Turners who machine long, slender shafts on a small workshop lathe need a fixed steady rest: a support that stands on the bed and holds the turning work near its middle, so that it neither bends nor chatters. Shafts come in batches, so the turner must lay each one in from above, by hand and without loose parts, and find the setting unchanged. The rest is fixed to the bed with one spanner, from above. The carriage mostly works on the headstock side.

It lives in oil, chips and coolant, and is set only with the spindle stopped. Worn contacts must be replaceable. It is a middle-priced accessory, and 2,000 a year are wanted.

The bed is given. Its rear way has a 90 degree prism, 20 mm wide at its foot and 8 mm high, centred 52 mm behind the spindle's vertical plane. Its front way is flat. The gap between them runs from 32 mm before that plane to 38 mm behind it, and the ways are 3 to 25 mm thick.

The maker builds machine-tool accessories, with general machining, grinding, sheet-metal, welding, assembly and painting. Suppliers offer castings, forgings, mouldings, printed parts, heat treatment, plating and catalogue hardware.

| Need | Target or limit |
|---|---|
| Spindle height above flat way | 180 mm |
| Work diameter | 8 mm or less, to 65 mm or more |
| Peak load on any contact | 500 N |
| Surface speed of the work, light contact | up to 60 m/min |
| Adjustment of each contact | 0.05 mm or finer; holds itself |
| Clear width for loading | 90 mm or more; stays open |
| Setting after reopening | returns within 0.1 mm |
| Push along the bed at spindle height | 500 N without shifting |
| Reach from contacts' plane towards headstock | 20 mm at most |
| Mass | 6 kg at most |

## Design

**Where the forces go**

Three contacts at 120 degrees, one upright, trap a round shaft with the fewest adjustments. Each may see 500 N outwards, and rubbing adds a sideways drag: at a friction of 0.2, 100 N. The frame must carry these to the bed, yet open upwards.

A C-shaped frame has no joint, but its upper arm stays in the way of loading. A cap with two bolts clears the way but comes off as a loose part. I choose a ring split level with the spindle, hinged at the rear and latched towards the turner. A 110 mm bore gives room for loading, and a 155 mm outside leaves a section 22.5 mm deep and 25 mm thick. Taken as a straight beam over the 179 mm between hinge and latch, the upper half sees 500 × 179 / 4 = 22 N m, or about 11 MPa.

**Travel inside a short boss**

Work of 8 to 65 mm asks for 28.5 mm of travel. I take 35 mm, from 3 to 38 mm off the axis, which covers 6 to 76 mm.

A plain rod pushed in by hand and clamped is cheap, but hard to set to 0.05 mm. A threaded rod turned straight through the frame sets finely, but its contact face turns too and loses the shape it has bedded to. So a 17 mm quill slides without turning, and a captive M8 screw drives it. One turn gives 1.25 mm, so 0.05 mm is 14 degrees of knob. The thread's lead angle is about 3 degrees, well below its friction angle, so it holds itself. It is left-hand, so clockwise advances the contact.

The bore runs from the ring at 55 mm radius to the boss's end at 110 mm. Those 55 mm are spent as 35 of travel, 1.5 for the screw's journal and 18.5 of guide at the smallest work. That guide is short. With 0.03 mm of play an unlocked tip can stray 0.015 + 0.03 × 52 / 18.5 = 0.1 mm to either side. A longer boss would help, but would make the rest bigger and heavier, so I accept it and lock the quill for cutting.

To save length, the quill's rear is a thin sleeve that passes over the screw's 13.6 mm collar. A dog-point set screw in the collar's groove holds the feed screw lengthwise, and a notch in the sleeve clears it. A second dog runs in a keyway along the quill. It stops the quill turning, the keyway's end stops the inward feed, and tightening the screw presses the quill against the far wall. The thread keeps 9.5 mm of overlap at both ends of travel, 1 mm of it on the screw's end chamfer when advanced.

At 500 N the retaining screw is a stub cantilever, 2.85 mm from the middle of the dog's contact to the bore wall: 1,425 N mm on an M5 core of about 6.4 mm³ makes some 225 MPa. The feed screw's 6.2 mm thread relief carries the same load 5.65 mm off centre, about 137 MPa with bending. A hard wrench on the knob can more than double that, so I use 42CrMo4 bar, bought tempered, for the feed screw. The quill is C45.

Rollers would rub less, but need bearings, forks and seals, and roll chips into the work. I take oiled brass tips instead; how long they last at this speed is to be tested. They are pressed into the quills, so they can be refaced or pulled.

**Opening without losing the setting**

The hinge is a half lap: two leaves of 12.5 mm with one milled face each, where a fork would need three thinner ones. A 6 mm shoulder screw lies in reamed holes of both leaves. The split faces seat only on the latch side, and 0.2 mm stays free beside the hinge, so the top doesn't lever on its screw.

A disc spring under the screw's head gives friction, so the top doesn't fall freely. At 100 degrees, past its dead centre, a groove's end in the upper leaf meets a nose on the lower frame, and the top's own weight keeps it open.

The latch is an M8 swing bolt in slotted lugs, with a knob that stays on it. At 2 N m it pulls about 2 / (0.2 × 0.008) = 1.25 kN, while 500 N on the top quill puts only 250 N on the latch.

**Gripping the bed**

A V groove locates the rest across the bed and a flat stops it rocking. An M12 bolt draws a stepped plate up under both ways. The plate is 55 mm wide, so it passes the 70 mm gap lengthwise and is then turned across. A pocket holds the bolt head's flats, so one spanner is enough.

At 30 N m the bolt pulls 30 / (0.2 × 0.012) = 12.5 kN. With reactions at the flat's inner edge and the V's centre, the foot bends under about 257 N m. A foot as thin as the ring would have 11.5 mm of iron beside the bolt hole and reach some 250 MPa, so 38 N m on the nut would already bring it to the 320 MPa at which its nodular iron yields. At 47.5 mm it has 34 mm, and about 86 MPa. Centred under the ring, that foot would reach 24 mm towards the headstock, so I put it flush with the ring's rear face and let it stand out on the tailstock side. The quills' set screws face that way too.

**What to cast, turn and buy**

The frames have rings, bosses, legs and lugs in one body. Welding them would take many pieces and then straightening. At 2,000 a year, sand-cast iron pays for its patterns: nodular for the lower frame, grey for the upper. The parting lies in the ring's plane, with 2 degrees of draft (1 on the foot) and stock on the sole, split faces and boss ends. Slots, lap and quill bores are cut from solid, and paint is masked from the fits. The clamp plate is cast too.

Quills, tips, feed screws and both bolts are turned from bar. The quills are then ground. The phenolic knobs are moulded straight over the feed screws' cores, so no pin is needed. The latch knob has a tapped brass insert. Set screws, nuts, washer, dowel, disc spring and shoulder screw are bought.

Assembly starts with the swing bolt and its dowel, then the hinge, whose screw goes a quarter turn past first touch before its nut is locked. Tips are pressed into quills and greased feed screws run in. Each unit slides into its boss with the keyway to the front. With the knob pushed home, the retaining screw goes to the groove's floor and back a quarter turn. Guide screws and lock nuts follow, then the latch knob and the bed clamp.

**Against the brief**

- Spindle height: met, 180 mm from the milled sole.
- Work diameter: met, 6 to 76 mm.
- 500 N on a contact: shown for the screws, not yet for the bosses. The retaining screw bends hardest, at about 225 MPa, against some 1,400 MPa for a 45H set screw. Its dog has only line contact in the groove and will bed in slightly at first; how much is to be tested. Between its hole and the boss's end stand only 2.5 mm of iron, grey in the upper frame. Their stress must be worked out before release; if it is too high, the boss must grow longer.
- Surface speed of 60 m/min: to be tested. Brass wears, and 500 N is a peak, not a running load.
- Adjustment: met, 0.05 mm in 14 degrees, self-locking. The groove's 0.1 mm of play is taken up by feeding towards the work.
- Loading: met, 110 mm clear, resting at 100 degrees.
- Return of setting: to be tested. The hinge screw has 0.03 mm of play in each leaf, 0.06 mm together, and dirt on the latch seat would add to it.
- Push along the bed: met by calculation. 500 N at 180 mm tips with 90 N m, against 12.5 kN × 23.5 mm = 294 N m. Friction of 0.12 under the sole alone holds 1.5 kN.
- Reach towards the headstock: met, 16 mm at the bosses and 16.5 mm at the clamp plate, or about 19.5 mm if the plate is clamped askew at the end of its play. That leaves 0.5 mm for the tolerance of its cast side; if the foundry can't hold that, the plate must be narrower.
- Mass: met, about 5.1 kg. The frames are 3.8 kg, the plate 0.7, the rest 0.6.
- Middle price: not shown; the parts and assembly have still to be costed.

Two limits belong in the instructions. The clamp nut stops at 30 N m, because an M12's full 85 N m would bring the foot to about 240 MPa. A hand spanner easily goes past 30 N m, and a cracked foot could let go of a turning shaft. Grey iron breaks at about 250 MPa, which leaves next to nothing. So the lower frame is of nodular iron GJS-500-7, which yields at about 320 MPa and bends before it breaks, though it costs more and damps chatter less. The feed knobs are for light contact: a hard wrench can exceed 1 kN, and the retaining screw's stress rises with it. The quills have no seals and rely on a close, oiled fit, which the keyway interrupts. A trial in chips and coolant must show whether they need wipers.

design.py (build123d, millimetres) builds the pieces and their assembly, and ends with product, the parts list, where each made piece names the folder of its shop programs. Its other words: bodies: what moves as one, the first standing still; joins: how the copies of a body hold; joints: a tree, each at 0 in the pose drawn; after: joints that move first; holds_by: the pair that keeps a setting, or hand, or load; stops: copies that meet at the end of a range; couples: gears, screws, belts and cables; order: each copy with the way it comes from, and how far; show: about six seconds of the product at work; stands: false if it is held, hung or bolted down; mounted: what a wall, door or bench holds; comes_out: pulls right out; part_of: the larger machine; yearly: how many are made in a year; spec: the ratings, loads, sizes and flows of such a product.

FILE: design.py
"""Fixed three-point steady rest for a lathe of 180 mm centre height; it takes work of 6 to 76 mm."""
from math import atan2, degrees, hypot, radians, sqrt, tan

from build123d import *


# Frames: origin on the spindle's axis; the upper of grey iron GJL-250, the lower of nodular iron GJS-500-7, cast with the parting in the ring's plane
DRAFT, STOCK, EDGE_R, BORE_EDGE_R, BLEND_R, CORNER_R = 2, 2.5, 2, 1.5, 3, 6
CENTRE_HEIGHT = 180
RING_ID, RING_OD, RING_T = 110, 155, 25
BOSS_D, BOSS_START, BOSS_END = 32, 45, 110
TOP_QUILL, LOWER_QUILLS = 0, (120, 240)
LEG_IN, LEG_OUT = 29, 48
FOOT_L, FOOT_W, FOOT_H, FOOT_DRAFT = 129, 47.5, 25.5, 1
UPPER, LOWER = 1, -1
BACK, SOLE = RING_T / 2, -CENTRE_HEIGHT
FOOT_FRONT, FOOT_TOP = BACK - FOOT_W, SOLE + FOOT_H

# Sole: a flat and a 90 degree V for the ways of the bed, whose sizes are the lathe maker's own
RELIEF_W, RELIEF_H = 71, 2.5
VEE_X, VEE_W, ROOT_W, ROOT_H = 52, 20, 4, 9

# Hinge: a half lap on a shoulder screw, which is drawn up on a disc spring until the top stays where it is put; the nut locks it
HINGE_X, HINGE_Z, KNUCKLE_R, ARM_SLOPE, TOE_SLOPE = 90, 2, 13, 15, 35
SPLIT_END = {UPPER: 77.5, LOWER: 75}
SPLIT_GAP = 0.2  # beside the hinge, so that the top seats on the latch lug and doesn't lever on its screw
LAP_X, LAP_H, LAP_R, LAP_BEVEL_X, LAP_BEVEL_Z = 74.5, 23.5, 6.5, 4, 8
PIVOT_D, PIVOT_PLAY, PILOT_DEPTH, SHOULDER_L, HINGE_SCREW_L = 6, 0.03, 5, 16, 30  # the shoulder lies in reamed holes of both knuckles
DISC_D, DISC_HOLE, DISC_T, DISC_FREE, DISC_H = 12.5, 6.2, 0.7, 1, 0.8  # DIN 2093 series A, 600 N as fitted
DISC_SEAT_D, DISC_SEAT = 13, BACK - 1.5

# Opening stop, past the top's dead centre: inside the lap, a nose on the lower frame meets the end of a rebate in the upper knuckle
OPEN, STOP_R, NOSE_R, NOSE_H, REBATE_W, REBATE_H, REBATE_FROM = 100, 10, 3.8, 3.5, 8, 4, 190
NOSE_X = HINGE_X - sqrt(STOP_R ** 2 - (HINGE_Z + NOSE_R) ** 2)
REBATE_TO = 180 + degrees(atan2(HINGE_Z + NOSE_R, HINGE_X - NOSE_X) - (REBATE_W / 2 - NOSE_R) / STOP_R) + OPEN

# Latch: an M8 swing bolt in two slotted lugs
LUG_END, LUG_H = -98, 18.5
KNOB_SEAT_END = -76
LATCH_X, SLOT_W, SLOT_END = -89, 9, -80
LATCH_D, LATCH_PITCH, LATCH_TOP, LATCH_THREAD = 8, 1.25, 28.5, 29
PIN_D, PIN_L, PIN_Z, PIN_TIGHT, PIN_SUNK, PIN_DEPTH = 5, 20, -10, 0.02, 1.5, 22  # DIN 7979 dowel in a reamed blind hole; its thread draws it out
EYE_D, EYE_W, EYE_HOLE = 13, 8.5, 5.1

# Quills and their screws; places along a quill count from the spindle's axis.
# The guide screw clamps the quill. The retaining screw's dog stands just clear of the floor of the collar's groove
BORE_D, QUILL_PLAY, TAPER_L = 17, 0.03, 2.5
TIP_AT, TIP_L, TIP_D, TIP_FACE_D, TIP_LAND = 3, 10, 14, 4.5, 1
KEY_W, KEY_DEPTH = 3.6, 1.6
QUILL_REAR, SLEEVE_D, SLEEVE_L, NOTCH_W = 73.5, 14, 8.5, 6  # the rear is a sleeve that passes over the collar and the retaining screw
SHANK_D, SHANK_L, SHANK_TIGHT, SOCKET_DEPTH = 10, 7, 0.02, 9  # knurled
FEED_D, FEED_PITCH, FEED_L, NUT_L, CLEAR_D = 8, 1.25, 45, 12, 8.5  # M8 left-hand
COLLAR_D, COLLAR_L, JOURNAL_L, JOURNAL_PLAY = 13.6, 9.5, 1.5, 0.04  # lengths from the boss's end
GROOVE_D, GROOVE_W, GROOVE_LEAD = 8.6, 3.6, 0.7  # the lead guides the dog in when the knob is pushed home
RUNOUT_D, RUNOUT_L = 6.2, 3
SET_D, SET_PITCH, GUIDE_AT, RETAIN_AT = 5, 0.8, 61.5, 105
GUIDE_L, RETAIN_L, DOG_D, DOG_L, DOG_CLEAR = 14, 10, 3.5, 2.5, 0.2  # ISO 4028 M5 dog points
QUILL_FRONT, QUILL_D, KEY_FLOOR = TIP_AT + TIP_L, BORE_D - QUILL_PLAY, BORE_D / 2 - KEY_DEPTH
QUILL_L, KEY_L = QUILL_REAR - QUILL_FRONT, GUIDE_AT + DOG_D / 2 - QUILL_FRONT
NUT_END, NOTCH_AT = QUILL_L - SLEEVE_L, QUILL_L - (BOSS_END - JOURNAL_L - RETAIN_AT)
STROKE = BOSS_END - JOURNAL_L - QUILL_REAR  # until the sleeve meets the feed screw's journal

# Knobs, each moulded over a knurled core; knurls are rolled on the lathe but drawn smooth
KNOB_D, HUB_D, HUB_H, RIM_H, DOME_H, KNOB_GAP = 30, 19, 11.5, 8.5, 3, 0.5
LOBES, FLUTE_D, FLUTE_DEPTH, LOBE_R, KNOB_EDGE_R, KNOB_DRAFT = 7, 12, 2, 3, 0.5, 1
CORE_D, CORE_L, CORE_ROOT_R, WAIST_D, WAIST_W, WAIST_AT = 11, 18.5, 0.4, 10, 2, 8
INSERT_TAP, INSERT_DRILL = 12.5, 15

# Bed clamp: M12, class 8.8, for ways 3 to 25 thick
BOLT_X, BOLT_Y, BOLT_HOLE = 3, -11, 13.5
BOLT_D, BOLT_PITCH, BOLT_L, BOLT_THREAD = 12, 1.75, 75, 45
HEAD_D, HEAD_FLATS, HEAD_H, HEAD_ROOT_R = 28, 22, 5, 1.5
WASHER_T, NUT_GAP = 2.5, 8
PAD_W, PAD_R = 25, 11.5  # a cast pad, milled down to the foot's top, takes the draft off under the washer
PLATE_L, PLATE_W, PLATE_H, PLATE_END_H, WEB_H, PLATE_EDGE_R = 90, 55, 31, 18, 17, 1.5
TONGUE_L, STEP_H, CHANNEL_W = 68, 5, 26
POCKET_L, POCKET_W, POCKET_DEPTH, SINK_D = 35, 23, 3, 16  # seats the bolt's head and holds it by its flats

EDGE_BREAK, CHAMFER, THREAD_CHAMFER = 0.3, 0.5, 1
SLOPE = tan(radians(DRAFT))
UP = (Align.CENTER, Align.CENTER, Align.MIN)
DOWN = (Align.CENTER, Align.CENTER, Align.MAX)
CUT = Mode.SUBTRACT


def along(angle, radius=0):
    """A place on a quill's axis; its z points outward."""
    return Rot(0, angle, 0) * Pos(0, 0, radius)


def front(depth, x=0, z=0):
    """A place so far in front of the ring's plane; its z points to the front."""
    return Pos(x, -depth, z) * Rot(90, 0, 0)


def back(depth, x=0, z=0):
    return Pos(x, depth, z) * Rot(-90, 0, 0)


def half_outline(side):
    """Half a disc with its latch lug and hinge arm, and the legs under the lower one."""
    lug_h = LUG_H + STOCK * (side == UPPER)
    hinge = Vector(HINGE_X, HINGE_Z)
    arm = hinge + Vector(0, side * KNUCKLE_R).rotate(Axis.Z, -side * ARM_SLOPE)
    toe = hinge + Vector(-KNUCKLE_R, 0).rotate(Axis.Z, side * TOE_SLOPE)
    with BuildSketch() as outline:
        Circle(RING_OD / 2)
        split(bisect_by=Plane((0, -side * STOCK, 0), z_dir=(0, side, 0)))
        with Locations((LUG_END / 2, side * (lug_h - STOCK) / 2)):
            Rectangle(-LUG_END, lug_h + STOCK)
        fillet(outline.vertices().sort_by_distance((LUG_END, side * lug_h))[0], BLEND_R)
        with BuildLine():
            knuckle = ThreePointArc(arm, hinge + (KNUCKLE_R, 0), toe)
            Polyline(arm, arm - (knuckle % 0) * 2 * KNUCKLE_R, toe + (knuckle % 1) * KNUCKLE_R, toe)
        make_face()

        def on_ring(corner):
            return abs(hypot(corner.X, corner.Y) - RING_OD / 2) < 0.01 and side * corner.Y > 0

        fillet(outline.vertices().filter_by(on_ring), BLEND_R)
        if side == LOWER:
            with Locations(*[(hand * (LEG_IN + LEG_OUT) / 2, 0) for hand in (1, -1)]):
                Rectangle(LEG_OUT - LEG_IN, FOOT_H / 2 - FOOT_TOP, align=(Align.CENTER, Align.MAX))
            fillet(outline.vertices().filter_by(on_ring).filter_by_position(Axis.X, -LEG_OUT - 1, LEG_OUT + 1), CORNER_R)
    return outline.sketch


def drafted(outline, forward, backward, taper=DRAFT):
    """An outline in the ring's plane, drawn out to both sides with draft."""
    with BuildPart() as body:
        with BuildSketch(Plane.XZ):
            add(outline)
        extrude(amount=backward, taper=taper)
        mirror(about=Plane.XZ, mode=Mode.REPLACE)
        with BuildSketch(Plane.XZ):
            add(outline)
        extrude(amount=forward, taper=taper)
        fillet(body.faces().sort_by(Axis.Y)[0].edges(), EDGE_R)
    return body.part


def foot():
    with BuildSketch() as outline:
        with Locations((0, FOOT_TOP)):
            RectangleRounded(FOOT_L, FOOT_H + STOCK, BLEND_R + 0.5, align=(Align.CENTER, Align.MAX))
    return drafted(outline.sketch, -FOOT_FRONT, BACK, FOOT_DRAFT)


def washer_pad():
    with BuildPart() as pad:
        with BuildSketch(Plane.XZ):
            with Locations((BOLT_X, FOOT_TOP)):
                Rectangle(PAD_W, 2 * STOCK)
        extrude(amount=PAD_W / 2 - BOLT_Y, taper=FOOT_DRAFT)
        fillet(pad.faces().sort_by(Axis.Y)[0].edges().sort_by(SortBy.LENGTH)[:2], PAD_R)
    return pad.part


def frame_casting(side):
    """A frame as it leaves the sand, with stock on the faces that are milled."""
    with BuildPart() as boss:
        Cylinder(BOSS_D / 2, BOSS_END + STOCK - BOSS_START, align=UP)
        for hand in (1, -1):
            split(bisect_by=Plane((0, 0, BOSS_END + STOCK - BOSS_START), z_dir=(0, hand * SLOPE, -1)))
    with BuildPart() as casting:
        add(drafted(half_outline(side), BACK, BACK))
        if side == LOWER:
            add(foot())
            fillet(casting.edges(Select.NEW).filter_by(lambda edge: edge.center().Y < BACK - 0.1), BLEND_R)
            add(washer_pad())
        fillet(casting.faces().sort_by(Axis.Y)[-1].edges(), EDGE_R)
        with Locations(*[along(angle, BOSS_START) for angle in quill_angles(side)]):
            add(boss.part)
        fillet(casting.edges(Select.NEW).filter_by(lambda edge: hypot(edge.center().X, edge.center().Z) > RING_ID / 2), BLEND_R)
        with Locations(front(0), back(0)):
            Cone(RING_ID / 2, RING_ID / 2 + RING_T * SLOPE, RING_T, align=UP, mode=CUT)
        fillet(casting.edges(Select.NEW).filter_by(lambda edge: abs(edge.center().Y) > BACK - 0.1), BORE_EDGE_R)
    return casting.part


def quill_angles(side):
    return (TOP_QUILL,) if side == UPPER else LOWER_QUILLS


def lap_outline(side):
    """The room for the other frame's knuckle."""
    reach = HINGE_X + 2 * KNUCKLE_R
    corners = [(reach, LAP_H), (LAP_X, LAP_H), (LAP_X, LAP_BEVEL_Z), (LAP_X - 4 * LAP_BEVEL_X, -3 * LAP_BEVEL_Z), (reach, -LAP_H)]
    with BuildSketch() as outline:
        with BuildLine():
            Polyline(*[(x, side * z) for x, z in corners], close=True)
        make_face()
        fillet(outline.vertices().sort_by_distance((LAP_X, side * LAP_H))[0], LAP_R)
    return outline.sketch


def machined_frame(side):
    """What both frames share: split faces, latch slot, half lap, and the bores with their screw holes."""
    with BuildPart() as frame:
        add(frame_casting(side))
        with Locations((SPLIT_END[side], 0, -side * LUG_H / 2)):
            Box(2 * RING_OD, 2 * RING_T, LUG_H, align=(Align.MAX, Align.CENTER, Align.CENTER), mode=CUT)
        with BuildSketch():
            with Locations((SLOT_END, 0)):
                SlotOverall(2 * (SLOT_END - LUG_END), SLOT_W, align=(Align.MAX, Align.CENTER))
        extrude(amount=side * (LUG_H + STOCK), mode=CUT)
        with BuildSketch(Plane.XZ):
            add(lap_outline(side))
        extrude(amount=RING_T, dir=(0, side, 0), mode=CUT)
        for angle in quill_angles(side):
            with Locations(along(angle, BOSS_END)):
                Cylinder(BOSS_D, 2 * STOCK, align=UP, mode=CUT)
            chamfer(frame.edges(Select.NEW), CHAMFER)
            with Locations(along(angle, BOSS_END)):
                Cylinder(BORE_D / 2, BOSS_END - BOSS_START, align=DOWN, mode=CUT)
            with Locations(along(angle, GUIDE_AT) * front(0), along(angle, RETAIN_AT) * front(0)):
                Cylinder(SET_D / 2, BOSS_D, align=UP, mode=CUT)
    return frame.part


def make_upper_frame():
    with BuildPart() as frame:
        add(machined_frame(UPPER))
        with Locations((KNOB_SEAT_END, 0, LUG_H)):
            Box(RING_OD, 2 * RING_T, LUG_H, align=(Align.MAX, Align.CENTER, Align.MIN), mode=CUT)
        with Locations((SPLIT_END[UPPER] / 2, 0, 0)):
            Box(SPLIT_END[UPPER], 2 * RING_T, 2 * SPLIT_GAP, mode=CUT)
        with Locations(back(0, HINGE_X, HINGE_Z)):
            CounterBoreHole(SET_D / 2, PIVOT_D / 2, PILOT_DEPTH, RING_T)
        with BuildSketch(Plane.XZ):
            with BuildLine():
                track = CenterArc((HINGE_X, HINGE_Z), STOP_R, REBATE_FROM, REBATE_TO - REBATE_FROM)
            SlotArc(track, REBATE_W)
            with Locations(track @ 1):
                Rectangle(REBATE_W, REBATE_W, rotation=REBATE_TO, align=(Align.MIN, Align.CENTER))
        extrude(amount=REBATE_H, mode=CUT)
    return frame.part


def make_lower_frame():
    with BuildPart() as frame:
        add(machined_frame(LOWER))
        with BuildSketch(Plane.XZ):
            with Locations((0, SOLE)):
                Rectangle(2 * FOOT_L, 2 * STOCK, align=(Align.CENTER, Align.MAX))
            with Locations((BOLT_X, SOLE)):
                Rectangle(RELIEF_W, 2 * RELIEF_H)
            with Locations((VEE_X, SOLE)):
                RegularPolygon(VEE_W / 2, 4)
                Rectangle(ROOT_W, 2 * ROOT_H)
            with Locations((VEE_X, SOLE + ROOT_H)):
                Rectangle(ROOT_W, ROOT_H, align=(Align.CENTER, Align.MIN), mode=CUT)
            with Locations((BOLT_X, FOOT_TOP)):
                Rectangle(PAD_W + STOCK, 2 * STOCK, align=(Align.CENTER, Align.MIN))
        extrude(amount=FOOT_W, both=True, mode=CUT)
        with Locations((BOLT_X, BOLT_Y, SOLE)):
            Cylinder(BOLT_HOLE / 2, FOOT_H, align=UP, mode=CUT)
        with Locations(back(BACK, LATCH_X, PIN_Z)):
            Hole((PIN_D - PIN_TIGHT) / 2, PIN_DEPTH)
        with Locations(back(BACK, HINGE_X, HINGE_Z)):
            CounterBoreHole(PIVOT_D / 2, DISC_SEAT_D / 2, BACK - DISC_SEAT, RING_T)
        with BuildSketch(Plane.XZ):
            with BuildLine():
                nose = RadiusArc((NOSE_X, 0), (NOSE_X, -2 * NOSE_R), NOSE_R)
                root = JernArc(nose @ 1, (-1, 0), NOSE_X - LAP_X, 90)
                Polyline(root @ 1, (LAP_X - LAP_BEVEL_X, -LAP_BEVEL_Z), (LAP_X - LAP_BEVEL_X, 0), nose @ 0)
            make_face()
        extrude(amount=NOSE_H, dir=(0, -1, 0))
    return frame.part


def plate_casting():
    """The clamp plate as cast, parted at its top, which has stock above z = 0: a web between two bellied ribs."""
    with BuildPart() as plate:
        with BuildSketch(Plane.XY.offset(STOCK).reverse()):
            RectangleRounded(PLATE_L, PLATE_W, BLEND_R)
        extrude(amount=PLATE_H + 2 * STOCK, taper=DRAFT)
        with BuildSketch(Plane.XZ):
            with BuildLine():
                belly = ThreePointArc((-PLATE_L / 2, -PLATE_END_H), (0, -PLATE_H), (PLATE_L / 2, -PLATE_END_H))
                Polyline(belly @ 1, (PLATE_L / 2, PLATE_H), (-PLATE_L / 2, PLATE_H), belly @ 0)
            make_face()
        extrude(amount=PLATE_W, both=True, mode=Mode.INTERSECT)
        fillet(plate.faces().sort_by(Axis.Z)[0].edges(), PLATE_EDGE_R)
        with BuildSketch(Plane.YZ) as channel:
            with Locations((0, -WEB_H)):
                Trapezoid(CHANNEL_W + 2 * PLATE_H * SLOPE, PLATE_H, 90 - DRAFT, align=(Align.CENTER, Align.MAX))
            fillet(channel.vertices(), EDGE_R)
        extrude(amount=PLATE_L, both=True, mode=CUT)
    return plate.part


def make_clamp_plate():
    with BuildPart() as plate:
        add(plate_casting())
        split(bisect_by=Plane.XY, keep=Keep.BOTTOM)
        with GridLocations(PLATE_L, 0, 2, 1):
            Box(PLATE_L - TONGUE_L, PLATE_W, STEP_H, align=DOWN, mode=CUT)
        with BuildSketch(Plane.XY.offset(POCKET_DEPTH - WEB_H)):
            SlotOverall(POCKET_L, POCKET_W)
        extrude(amount=-PLATE_H, mode=CUT)
        with Locations(Pos(0, 0, POCKET_DEPTH - WEB_H) * Rot(180, 0, 0)):
            CounterSinkHole(BOLT_HOLE / 2, SINK_D / 2, PLATE_H, 90)
    return plate.part


def make_quill():
    """Its nose at z = 0. The guide screw's dog runs in the keyway, whose end stops the feed."""
    with BuildPart() as quill:
        Cone(TIP_D / 2, QUILL_D / 2, TAPER_L, align=UP)
        with Locations((0, 0, TAPER_L)):
            Cylinder(QUILL_D / 2, QUILL_L - TAPER_L, align=UP)
        with Locations((0, 0, QUILL_L)):
            CounterBoreHole(FEED_D / 2, SLEEVE_D / 2, SLEEVE_L)
        chamfer(quill.edges().group_by(Axis.Z)[-1], EDGE_BREAK)
        Cylinder(CLEAR_D / 2, NUT_END - NUT_L, align=UP, mode=CUT)
        Cylinder(SHANK_D / 2, SOCKET_DEPTH, align=UP, mode=CUT)
        chamfer(quill.edges().group_by(Axis.Z)[0].sort_by(SortBy.RADIUS)[0], CHAMFER)
        with BuildSketch(Plane.XZ):
            SlotCenterPoint((0, QUILL_L), (0, NOTCH_AT), NOTCH_W)
        extrude(amount=BORE_D / 2, mode=CUT)
        with BuildSketch(Plane.XZ.offset(KEY_FLOOR)):
            SlotOverall(2 * KEY_L, KEY_W, rotation=90)
        extrude(amount=KEY_DEPTH, mode=CUT)
    return quill.part


def make_tip():
    """Its shoulder at z = 0."""
    with BuildPart() as tip:
        Cylinder(TIP_D / 2, TIP_LAND, align=DOWN)
        with Locations((0, 0, -TIP_LAND)):
            Cone(TIP_FACE_D / 2, TIP_D / 2, TIP_L - TIP_LAND, align=DOWN)
        Cylinder((SHANK_D + SHANK_TIGHT) / 2, SHANK_L, align=UP)
        chamfer(tip.edges().sort_by(Axis.Z)[-1], CHAMFER)
    return tip.part


def knob_core():
    """The knurled and waisted stub that a knob is moulded over."""
    with BuildPart() as core:
        Cylinder(CORE_D / 2, CORE_L, align=UP)
        with BuildSketch(Plane.XY.offset(WAIST_AT)):
            Circle(CORE_D)
            Circle(WAIST_D / 2, mode=CUT)
        extrude(amount=WAIST_W, mode=CUT)
    return core.part


def make_feed_screw():
    """The journal's outer face, on which the knob stands, at z = 0."""
    collar = COLLAR_L + KNOB_GAP
    with BuildPart() as screw:
        Cylinder((BORE_D - JOURNAL_PLAY) / 2, JOURNAL_L + KNOB_GAP, align=DOWN)
        Cylinder(COLLAR_D / 2, collar, align=DOWN)
        Cylinder(RUNOUT_D / 2, collar + RUNOUT_L, align=DOWN)
        with Locations((0, 0, -collar - RUNOUT_L)):
            Cylinder(FEED_D / 2, FEED_L - RUNOUT_L, align=DOWN)
        chamfer(screw.edges().sort_by(Axis.Z)[0], THREAD_CHAMFER)
        with BuildSketch(Plane.XY.offset(RETAIN_AT - BOSS_END - KNOB_GAP)):
            Circle(BORE_D)
            Circle(GROOVE_D / 2, mode=CUT)
        extrude(amount=GROOVE_W / 2, both=True, mode=CUT)
        chamfer(screw.edges(Select.NEW).sort_by(Axis.Z)[-1], GROOVE_LEAD)
        add(knob_core())
        fillet(screw.edges().sort_by_distance((0, 0, 0))[0], CORE_ROOT_R)
    return screw.part


def make_knob_insert():
    with BuildPart() as insert:
        add(knob_core())
        Cylinder(LATCH_D / 2, INSERT_TAP, align=UP, mode=CUT)
        Cylinder((LATCH_D - LATCH_PITCH) / 2, INSERT_DRILL, align=UP, mode=CUT)
    return insert.part


def knob_body():
    """The hub's face at z = 0; the mould parts under the rim."""
    head, lean = RIM_H + DOME_H, tan(radians(KNOB_DRAFT))
    dome_r = ((KNOB_D / 2) ** 2 + DOME_H ** 2) / (2 * DOME_H)
    with BuildPart() as knob:
        with Locations((0, 0, HUB_H)):
            Cone(KNOB_D / 2, KNOB_D / 2 - head * lean, head, align=UP)
            with PolarLocations((KNOB_D + FLUTE_D) / 2 - FLUTE_DEPTH, LOBES):
                Cone(FLUTE_D / 2, FLUTE_D / 2 + head * lean, head, align=UP, mode=CUT)
        fillet(knob.edges().filter_by_position(Axis.Z, HUB_H + 1, HUB_H + head - 1), LOBE_R)
        with Locations((0, 0, HUB_H + head - dome_r - 0.01)):
            Sphere(dome_r, rotation=(90, 0, 0), mode=Mode.INTERSECT)
        fillet(knob.faces().filter_by(GeomType.SPHERE).edges(), KNOB_EDGE_R)
        Cone(HUB_D / 2 - HUB_H * lean, HUB_D / 2, HUB_H, align=UP)
        fillet(knob.edges(Select.NEW) + knob.edges().group_by(Axis.Z)[0], KNOB_EDGE_R)
    return knob.part


def make_feed_knob():
    with BuildPart() as knob:
        add(knob_body())
        add(make_feed_screw(), mode=CUT)
    return knob.part


def make_latch_knob():
    with BuildPart() as knob:
        add(knob_body())
        add(knob_core(), mode=CUT)
    return knob.part


def make_swing_bolt():
    """The eye at the origin."""
    with BuildPart() as bolt:
        Sphere(EYE_D / 2)
        Cylinder(LATCH_D / 2, LATCH_TOP - PIN_Z, align=UP)
        chamfer(bolt.edges().sort_by(Axis.Z)[-1], THREAD_CHAMFER)
        with Locations(front(EYE_W / 2), back(EYE_W / 2)):
            Cylinder(EYE_D / 2, EYE_D, align=UP, mode=CUT)
        with Locations(front(0)):
            Hole(EYE_HOLE / 2)
    return bolt.part


def make_clamp_bolt():
    """The head's bearing face at z = 0; its flats lie between the plate's ribs."""
    with BuildPart() as bolt:
        with BuildSketch():
            Circle(HEAD_D / 2)
            Rectangle(HEAD_D, HEAD_FLATS, mode=Mode.INTERSECT)
        extrude(amount=-HEAD_H)
        Cylinder(BOLT_D / 2, BOLT_L, align=UP)
        fillet(bolt.edges().sort_by_distance((0, 0, 0))[0], HEAD_ROOT_R)
        chamfer(bolt.edges().sort_by(Axis.Z)[-1], 1.5 * THREAD_CHAMFER)
    return bolt.part


# Bought parts

def make_dog_screw(length):
    """ISO 4028 M5, its socket end at z = 0."""
    with BuildPart() as screw:
        Cylinder(SET_D / 2, length - DOG_L, align=DOWN)
        chamfer(screw.edges().filter_by(GeomType.CIRCLE), CHAMFER)
        Cylinder(DOG_D / 2, length, align=DOWN)
        with BuildSketch():
            RegularPolygon(1.25, 6, major_radius=False)
        extrude(amount=-3, mode=CUT)
    return screw.part


def make_nut(d, flats, height):
    with BuildPart() as nut:
        Cylinder(flats * 0.58, height, align=UP)
        chamfer(nut.edges().filter_by(GeomType.CIRCLE), flats * 0.08)
        with BuildSketch():
            RegularPolygon(flats / 2, 6, major_radius=False)
            Circle(d / 2, mode=CUT)
        extrude(amount=height, mode=Mode.INTERSECT)
    return nut.part


def make_washer():
    with BuildPart() as washer:
        Cylinder(12, WASHER_T, align=UP)
        Hole(6.5)
    return washer.part


def make_hinge_screw():
    """A shoulder screw with the head of ISO 7045 M5."""
    with BuildPart() as screw:
        Cylinder(4.75, 3.7, align=UP)
        fillet(screw.edges().sort_by(Axis.Z)[-1], 2.1)
        Cylinder((PIVOT_D - PIVOT_PLAY) / 2, SHOULDER_L, align=DOWN)
        Cylinder(SET_D / 2, HINGE_SCREW_L, align=DOWN)
        chamfer(screw.edges().sort_by(Axis.Z)[0], CHAMFER)
        with BuildSketch(Plane.XZ):
            Polygon((0, 0.6), (2.4, 3.7), (-2.4, 3.7), align=None)
        wing = extrude(amount=0.5, both=True, mode=CUT)
        add(wing.rotate(Axis.Z, 90), mode=CUT)
    return screw.part


def make_disc_spring():
    """As fitted; its rim stands on z = 0."""
    with BuildPart() as disc:
        with BuildSketch(Plane.XZ):
            Polygon((DISC_D / 2, 0), (DISC_D / 2, DISC_T), (DISC_HOLE / 2, DISC_H), (DISC_HOLE / 2, DISC_H - DISC_T), align=None)
        revolve()
    return disc.part


def make_swing_pin():
    """DIN 7979 D, its inner end at z = 0; the flat that vents the hole is left off"""
    with BuildPart() as pin:
        Cylinder(PIN_D / 2, PIN_L, align=UP)
        chamfer(pin.edges().filter_by(GeomType.CIRCLE), EDGE_BREAK)
        with Locations((0, 0, PIN_L)):
            Hole(1.5, 6)
    return pin.part


AXIS_Z = PLATE_H - RELIEF_H + CENTRE_HEIGHT
SPINDLE = Pos(0, 0, AXIS_Z)
QUILLS = [SPINDLE * along(angle) for angle in (TOP_QUILL, *LOWER_QUILLS)]
CLAMP = Pos(BOLT_X, BOLT_Y, 0)
NUT_Z = AXIS_Z + FOOT_TOP + WASHER_T + NUT_GAP

if __name__ == "__main__":
    quill, tip, feed_screw, knob = make_quill(), make_tip(), make_feed_screw(), make_feed_knob()
    guide_screw, retaining_screw, nut = make_dog_screw(GUIDE_L), make_dog_screw(RETAIN_L), make_nut(SET_D, 8, 4.7)
    assembly = Compound(children=[
        SPINDLE * make_lower_frame(),  # Lower frame-1
        SPINDLE * make_upper_frame(),  # Upper frame-1
        SPINDLE * back(DISC_SEAT, HINGE_X, HINGE_Z) * make_disc_spring(),  # Disc spring-1
        SPINDLE * back(DISC_SEAT + DISC_H, HINGE_X, HINGE_Z) * make_hinge_screw(),  # Hinge screw-1
        SPINDLE * front(BACK, HINGE_X, HINGE_Z) * nut,  # Hinge nut-1
        SPINDLE * back(BACK - PIN_SUNK - PIN_L, LATCH_X, PIN_Z) * make_swing_pin(),  # Swing pin-1
        SPINDLE * Pos(LATCH_X, 0, PIN_Z) * make_swing_bolt(),  # Swing bolt-1
        SPINDLE * Pos(LATCH_X, 0, LUG_H) * make_knob_insert(),  # Knob insert-1
        SPINDLE * Pos(LATCH_X, 0, LUG_H) * make_latch_knob(),  # Latch knob-1
        *[axis * Pos(0, 0, QUILL_FRONT) * quill for axis in QUILLS],  # Quill
        *[axis * Pos(0, 0, QUILL_FRONT) * tip for axis in QUILLS],  # Tip
        *[axis * Pos(0, 0, BOSS_END + KNOB_GAP) * feed_screw for axis in QUILLS],  # Feed screw
        *[axis * Pos(0, 0, BOSS_END + KNOB_GAP) * knob for axis in QUILLS],  # Feed knob
        *[axis * front(GROOVE_D / 2 + DOG_CLEAR + RETAIN_L, z=RETAIN_AT) * retaining_screw for axis in QUILLS],  # Retaining screw
        *[axis * front(KEY_FLOOR + GUIDE_L, z=GUIDE_AT) * guide_screw for axis in QUILLS],  # Guide screw
        *[axis * front(BOSS_D / 2, z=GUIDE_AT) * nut for axis in QUILLS],  # Lock nut
        CLAMP * Pos(0, 0, PLATE_H) * make_clamp_plate(),  # Clamp plate-1
        CLAMP * Pos(0, 0, HEAD_H) * make_clamp_bolt(),  # Clamp bolt-1
        CLAMP * Pos(0, 0, AXIS_Z + FOOT_TOP) * make_washer(),  # Clamp washer-1
        CLAMP * Pos(0, 0, NUT_Z) * make_nut(BOLT_D, 18, 10.8),  # Clamp nut-1
    ])

GREY, BLACK = "#99a3ad paint", "blackened steel"
Y, Z, FRONT, BELOW = [0, 1, 0], [0, 0, 1], [0, -1, 0], [0, 0, -1]
SWING, LEAN, UNLATCH, UNLOCK = 129, -5.5, 3 * 360, 45
FULL_FEED = STROKE / FEED_PITCH * 360
PLATE_DROP = PLATE_H - WEB_H + POCKET_DEPTH - HEAD_H
NUT_DOWN = (NUT_GAP + PLATE_DROP) / BOLT_PITCH * 360
GUIDE_OFF = (BOSS_D / 2 - KEY_FLOOR - DOG_L) / SET_PITCH * 360
KNOB_OFF = (LATCH_TOP - LUG_H) / LATCH_PITCH * 360
NUT_OFF = (HEAD_H + BOLT_L - NUT_Z) / BOLT_PITCH * 360
UNITS = list(enumerate(QUILLS, 1))


def outward(axis):
    return list(axis.z_axis.direction)


def point(place):
    return list(place.position)


def thread(male, d, pitch, start, end):
    return {"male": male, "d": d, "pitch": pitch, "from": list(start), "to": list(end)}


def frame_threads(side):
    holes = [along(angle, radius) for angle in quill_angles(side) for radius in (GUIDE_AT, RETAIN_AT)]
    return [thread(False, SET_D, SET_PITCH, point(hole * front(BOSS_D / 2)), point(hole * front(BORE_D / 2))) for hole in holes]


def quill_joints(n, axis):
    frame, at = "top" if n == 1 else "frame", point(axis * Pos(0, 0, GUIDE_AT))
    return [
        {"name": f"lock {n}", "type": "screw", "on": frame, "moves": f"lock {n}", "at": at, "axis": FRONT, "pitch": SET_PITCH,
         "range": [0, GUIDE_OFF], "comes_out": True},
        {"name": f"feed {n}", "type": "hinge", "on": frame, "moves": f"feed {n}", "at": at, "axis": outward(axis), "range": [0, FULL_FEED],
         "after": {f"lock {n}": UNLOCK}},
        {"name": f"quill {n}", "type": "slide", "on": frame, "moves": f"quill {n}", "at": at, "axis": outward(axis), "range": [0, STROKE],
         "after": {f"lock {n}": UNLOCK}, "holds_by": [f"Guide screw-{n}", f"Quill-{n}"]}]


def quill_steps(n, axis):
    way = outward(axis)
    return [
        # The knob is moulded onto its screw, not pushed on
        {"group": f"knob {n}", "steps": [{"put": [f"Feed screw-{n}"]}, {"put": [f"Feed knob-{n}"], "from": way, "travel": 25}]},
        {"group": f"unit {n}", "steps": [{"put": [f"Quill-{n}"]}, {"put": [f"Tip-{n}"], "from": [-v for v in way], "travel": 15},
                                         {"put": [f"@knob {n}"], "from": way, "travel": 25}]},
        {"put": [f"@unit {n}"], "from": way, "travel": 115},
        {"put": [f"Retaining screw-{n}", f"Guide screw-{n}"], "from": FRONT, "travel": 20},
        {"put": [f"Lock nut-{n}"], "from": FRONT, "travel": 15}]


def all_three(joint, value):
    return {f"{joint} {n}": value for n, _ in UNITS}


product = {
    "name": "Lathe steady rest",
    "yearly": 2000,
    "part_of": "lathe",
    "stands": False,
    "mounted": ["Lower frame-1"],
    "pieces": {
        "Lower frame": {"folder": "lower_frame", "material": "cast iron GJS-500-7", "finish": GREY, "threads": frame_threads(LOWER)},
        "Upper frame": {"folder": "upper_frame", "material": "cast iron", "finish": GREY, "threads": frame_threads(UPPER)},
        "Clamp plate": {"folder": "clamp_plate", "material": "cast iron", "finish": "black paint"},
        "Quill": {"folder": "quill", "material": "steel C45", "finish": "steel",
                  "threads": [thread(False, FEED_D, FEED_PITCH, (0, 0, NUT_END), (0, 0, NUT_END - NUT_L))]},
        "Tip": {"folder": "tip", "material": "brass C360", "finish": "brass"},
        "Feed screw": {"folder": "feed_screw", "material": "alloy steel 42CrMo4", "finish": BLACK,
                       "threads": [thread(True, FEED_D, FEED_PITCH, (0, 0, -COLLAR_L - KNOB_GAP - RUNOUT_L), (0, 0, -COLLAR_L - KNOB_GAP - FEED_L))]},
        "Feed knob": {"folder": "feed_knob", "material": "bakelite", "finish": "black plastic"},
        "Latch knob": {"folder": "latch_knob", "material": "bakelite", "finish": "black plastic"},
        "Knob insert": {"folder": "knob_insert", "material": "brass C360", "finish": "brass",
                        "threads": [thread(False, LATCH_D, LATCH_PITCH, (0, 0, 0), (0, 0, INSERT_TAP))]},
        "Swing bolt": {"folder": "swing_bolt", "material": "steel C45", "finish": BLACK,
                       "threads": [thread(True, LATCH_D, LATCH_PITCH, (0, 0, LATCH_TOP - PIN_Z), (0, 0, LATCH_TOP - PIN_Z - LATCH_THREAD))]},
        "Clamp bolt": {"folder": "clamp_bolt", "material": "steel C45", "finish": BLACK,
                       "threads": [thread(True, BOLT_D, BOLT_PITCH, (0, 0, BOLT_L), (0, 0, BOLT_L - BOLT_THREAD))]},
        # These four are bought bare and painted over after fitting
        "Hinge screw": {"bought": f"cross-recess pan head shoulder screw {PIVOT_D} f9 x {SHOULDER_L}, M5 x {HINGE_SCREW_L - SHOULDER_L}", "material": "steel", "finish": GREY,
                        "threads": [thread(True, SET_D, SET_PITCH, (0, 0, -SHOULDER_L), (0, 0, -HINGE_SCREW_L))]},
        "Disc spring": {"bought": f"disc spring DIN 2093 {DISC_D}x{DISC_HOLE}x{DISC_T}, free height {DISC_FREE}", "material": "spring steel", "finish": GREY},
        "Hinge nut": {"bought": "ISO4032 M5", "finish": GREY},
        "Swing pin": {"bought": f"hardened dowel pin with extraction thread DIN 7979 D {PIN_D}x{PIN_L}", "material": "steel", "finish": GREY},
        **{name: {"bought": f"dog point set screw ISO 4028 M5x{length}{patch}", "material": "steel", "finish": BLACK,
                  "threads": [thread(True, SET_D, SET_PITCH, (0, 0, 0), (0, 0, DOG_L - length))]}
           for name, length, patch in (("Retaining screw", RETAIN_L, " with locking patch"), ("Guide screw", GUIDE_L, ""))},
        "Lock nut": {"bought": "ISO4032 M5", "finish": BLACK},
        "Clamp washer": {"bought": "ISO7089 M12", "finish": BLACK},
        "Clamp nut": {"bought": "ISO4032 M12", "finish": BLACK}},
    "bodies": {
        "frame": ["Lower frame-1"],
        "top": ["Upper frame-1", "Hinge screw-1", "Hinge nut-1", "Retaining screw-1"],
        "swing bolt": ["Swing bolt-1"],
        "latch knob": ["Latch knob-1", "Knob insert-1"],
        **{f"quill {n}": [f"Quill-{n}", f"Tip-{n}"] for n, _ in UNITS},
        **{f"feed {n}": [f"Feed screw-{n}", f"Feed knob-{n}"] for n, _ in UNITS},
        **{f"lock {n}": [f"Guide screw-{n}", f"Lock nut-{n}"] for n, _ in UNITS},
        "clamp bolt": ["Clamp bolt-1"],
        "clamp plate": ["Clamp plate-1"],
        "clamp nut": ["Clamp nut-1"]},
    "joins": [
        ["Swing pin-1", "Lower frame-1", "press"],
        ["Latch knob-1", "Knob insert-1", "overmould"],
        *[[f"Tip-{n}", f"Quill-{n}", "press"] for n, _ in UNITS],
        *[[f"Feed knob-{n}", f"Feed screw-{n}", "overmould"] for n, _ in UNITS]],
    "joints": [
        {"name": "latch", "type": "screw", "on": "swing bolt", "moves": "latch knob", "at": [LATCH_X, 0, AXIS_Z + LUG_H], "axis": Z,
         "pitch": LATCH_PITCH, "range": [0, KNOB_OFF], "comes_out": True},
        # With the top open the bolt leans further in, to the end of its slot
        {"name": "swing", "type": "hinge", "on": "frame", "moves": "swing bolt", "at": [LATCH_X, 0, AXIS_Z + PIN_Z], "axis": FRONT,
         "range": [LEAN, SWING], "after": {"latch": UNLATCH}, "holds_by": ["Latch knob-1", "Upper frame-1"]},
        {"name": "open", "type": "hinge", "on": "frame", "moves": "top", "at": [HINGE_X, 0, AXIS_Z + HINGE_Z], "axis": Y,
         "range": [0, OPEN], "after": {"latch": UNLATCH, "swing": SWING}, "holds_by": ["Upper frame-1", "Lower frame-1"]},
        *[joint for unit in UNITS for joint in quill_joints(*unit)],
        {"name": "bolt", "type": "slide", "on": "frame", "moves": "clamp bolt", "at": point(CLAMP), "axis": BELOW, "range": [-PLATE_DROP, NUT_GAP],
         "after": {"plate": PLATE_DROP}, "holds_by": "posed"},
        {"name": "plate", "type": "slide", "on": "clamp bolt", "moves": "clamp plate", "at": point(CLAMP), "axis": BELOW, "range": [0, PLATE_DROP], "holds_by": "posed"},
        {"name": "nut", "type": "screw", "on": "clamp bolt", "moves": "clamp nut", "at": point(CLAMP), "axis": BELOW, "pitch": BOLT_PITCH,
         "range": [-NUT_OFF, NUT_DOWN], "after": {"plate": PLATE_DROP, "bolt": -PLATE_DROP}, "comes_out": True}],
    "couples": [{"follows": f"quill {n}", "drive": f"feed {n}", "ratio": FEED_PITCH / 360, "between": [f"Quill-{n}", f"Feed screw-{n}"], "left": True}
                for n, _ in UNITS],
    "stops": [
        {"joint": "open", "at": 0, "between": ["Upper frame-1", "Lower frame-1"]},
        {"joint": "open", "at": OPEN, "between": ["Upper frame-1", "Lower frame-1"]},
        {"joint": "swing", "at": LEAN, "between": ["Latch knob-1", "Upper frame-1"]},
        {"joint": "swing", "at": SWING, "between": ["Latch knob-1", "Feed knob-3"]},
        {"joint": "latch", "at": 0, "between": ["Latch knob-1", "Upper frame-1"]},
        *[{"joint": f"quill {n}", "at": 0, "between": [f"Quill-{n}", f"Guide screw-{n}"]} for n, _ in UNITS],
        *[{"joint": f"quill {n}", "at": STROKE, "between": [f"Quill-{n}", f"Feed screw-{n}"]} for n, _ in UNITS],
        {"joint": "bolt", "at": -PLATE_DROP, "between": ["Clamp plate-1", "Lower frame-1"]},
        {"joint": "bolt", "at": NUT_GAP, "between": ["Clamp nut-1", "Clamp washer-1"]},
        {"joint": "plate", "at": 0, "between": ["Clamp plate-1", "Lower frame-1"]},
        {"joint": "plate", "at": PLATE_DROP, "between": ["Clamp plate-1", "Clamp bolt-1"]},
        {"joint": "nut", "at": NUT_DOWN, "between": ["Clamp nut-1", "Clamp washer-1"]}],
    "order": [
        {"put": ["Lower frame-1"]},
        {"put": ["Swing bolt-1"], "from": Z, "travel": 25},
        {"put": ["Swing pin-1"], "from": Y, "travel": 30},
        {"put": ["Upper frame-1"], "from": Z, "travel": 40},
        {"put": ["Disc spring-1"], "from": Y, "travel": 5},
        {"put": ["Hinge screw-1"], "from": Y, "travel": 35},
        {"put": ["Hinge nut-1"], "from": FRONT, "travel": 12},
        *[step for unit in UNITS for step in quill_steps(*unit)],
        # The knob is moulded onto its insert, not pushed on
        {"group": "latch knob", "steps": [{"put": ["Knob insert-1"]}, {"put": ["Latch knob-1"], "from": Z, "travel": 25}]},
        {"put": ["@latch knob"], "from": Z, "travel": 15},
        {"put": ["Clamp plate-1"], "from": BELOW, "travel": 10},
        {"put": ["Clamp bolt-1"], "from": BELOW, "travel": 90},
        {"put": ["Clamp washer-1"], "from": Z, "travel": 30},
        {"put": ["Clamp nut-1"], "from": Z, "travel": 18}],
    "show": [
        {"move": all_three("lock", UNLOCK), "seconds": 0.3},
        {"move": all_three("feed", 0.75 * FULL_FEED), "seconds": 1.2},
        {"move": {"latch": UNLATCH}, "seconds": 0.4},
        {"move": {"swing": SWING}, "seconds": 0.4},
        {"move": {"open": OPEN}, "seconds": 1},
        {"move": {"open": 0}, "seconds": 1},
        {"move": {"swing": 0}, "seconds": 0.4},
        {"move": {"latch": 0}, "seconds": 0.4},
        {"move": all_three("feed", 0.25 * FULL_FEED), "seconds": 1},
        {"move": all_three("lock", 0), "seconds": 0.3}],
    "spec": {
        "work": [{"drive": f"feed {n}", "by": "hand", "out": f"quill {n}", "travel": STROKE, "newtons": 500} for n, _ in UNITS],
        "loads": [{"on": f"Tip-{n}", "newtons": 500, "way": outward(axis), "at": point(axis * Pos(0, 0, TIP_AT))} for n, axis in UNITS]
        + [{"joint": "latch", "newton_metres": 3}, {"joint": "nut", "newton_metres": 30}],
        "size": [None, None, 340],
        "mates": [["Lower frame-1", "lathe bed, 90 degree prism and flat"], ["Clamp plate-1", "lathe bed, underside of the ways"], ["Clamp bolt-1", "M12"]]},
}
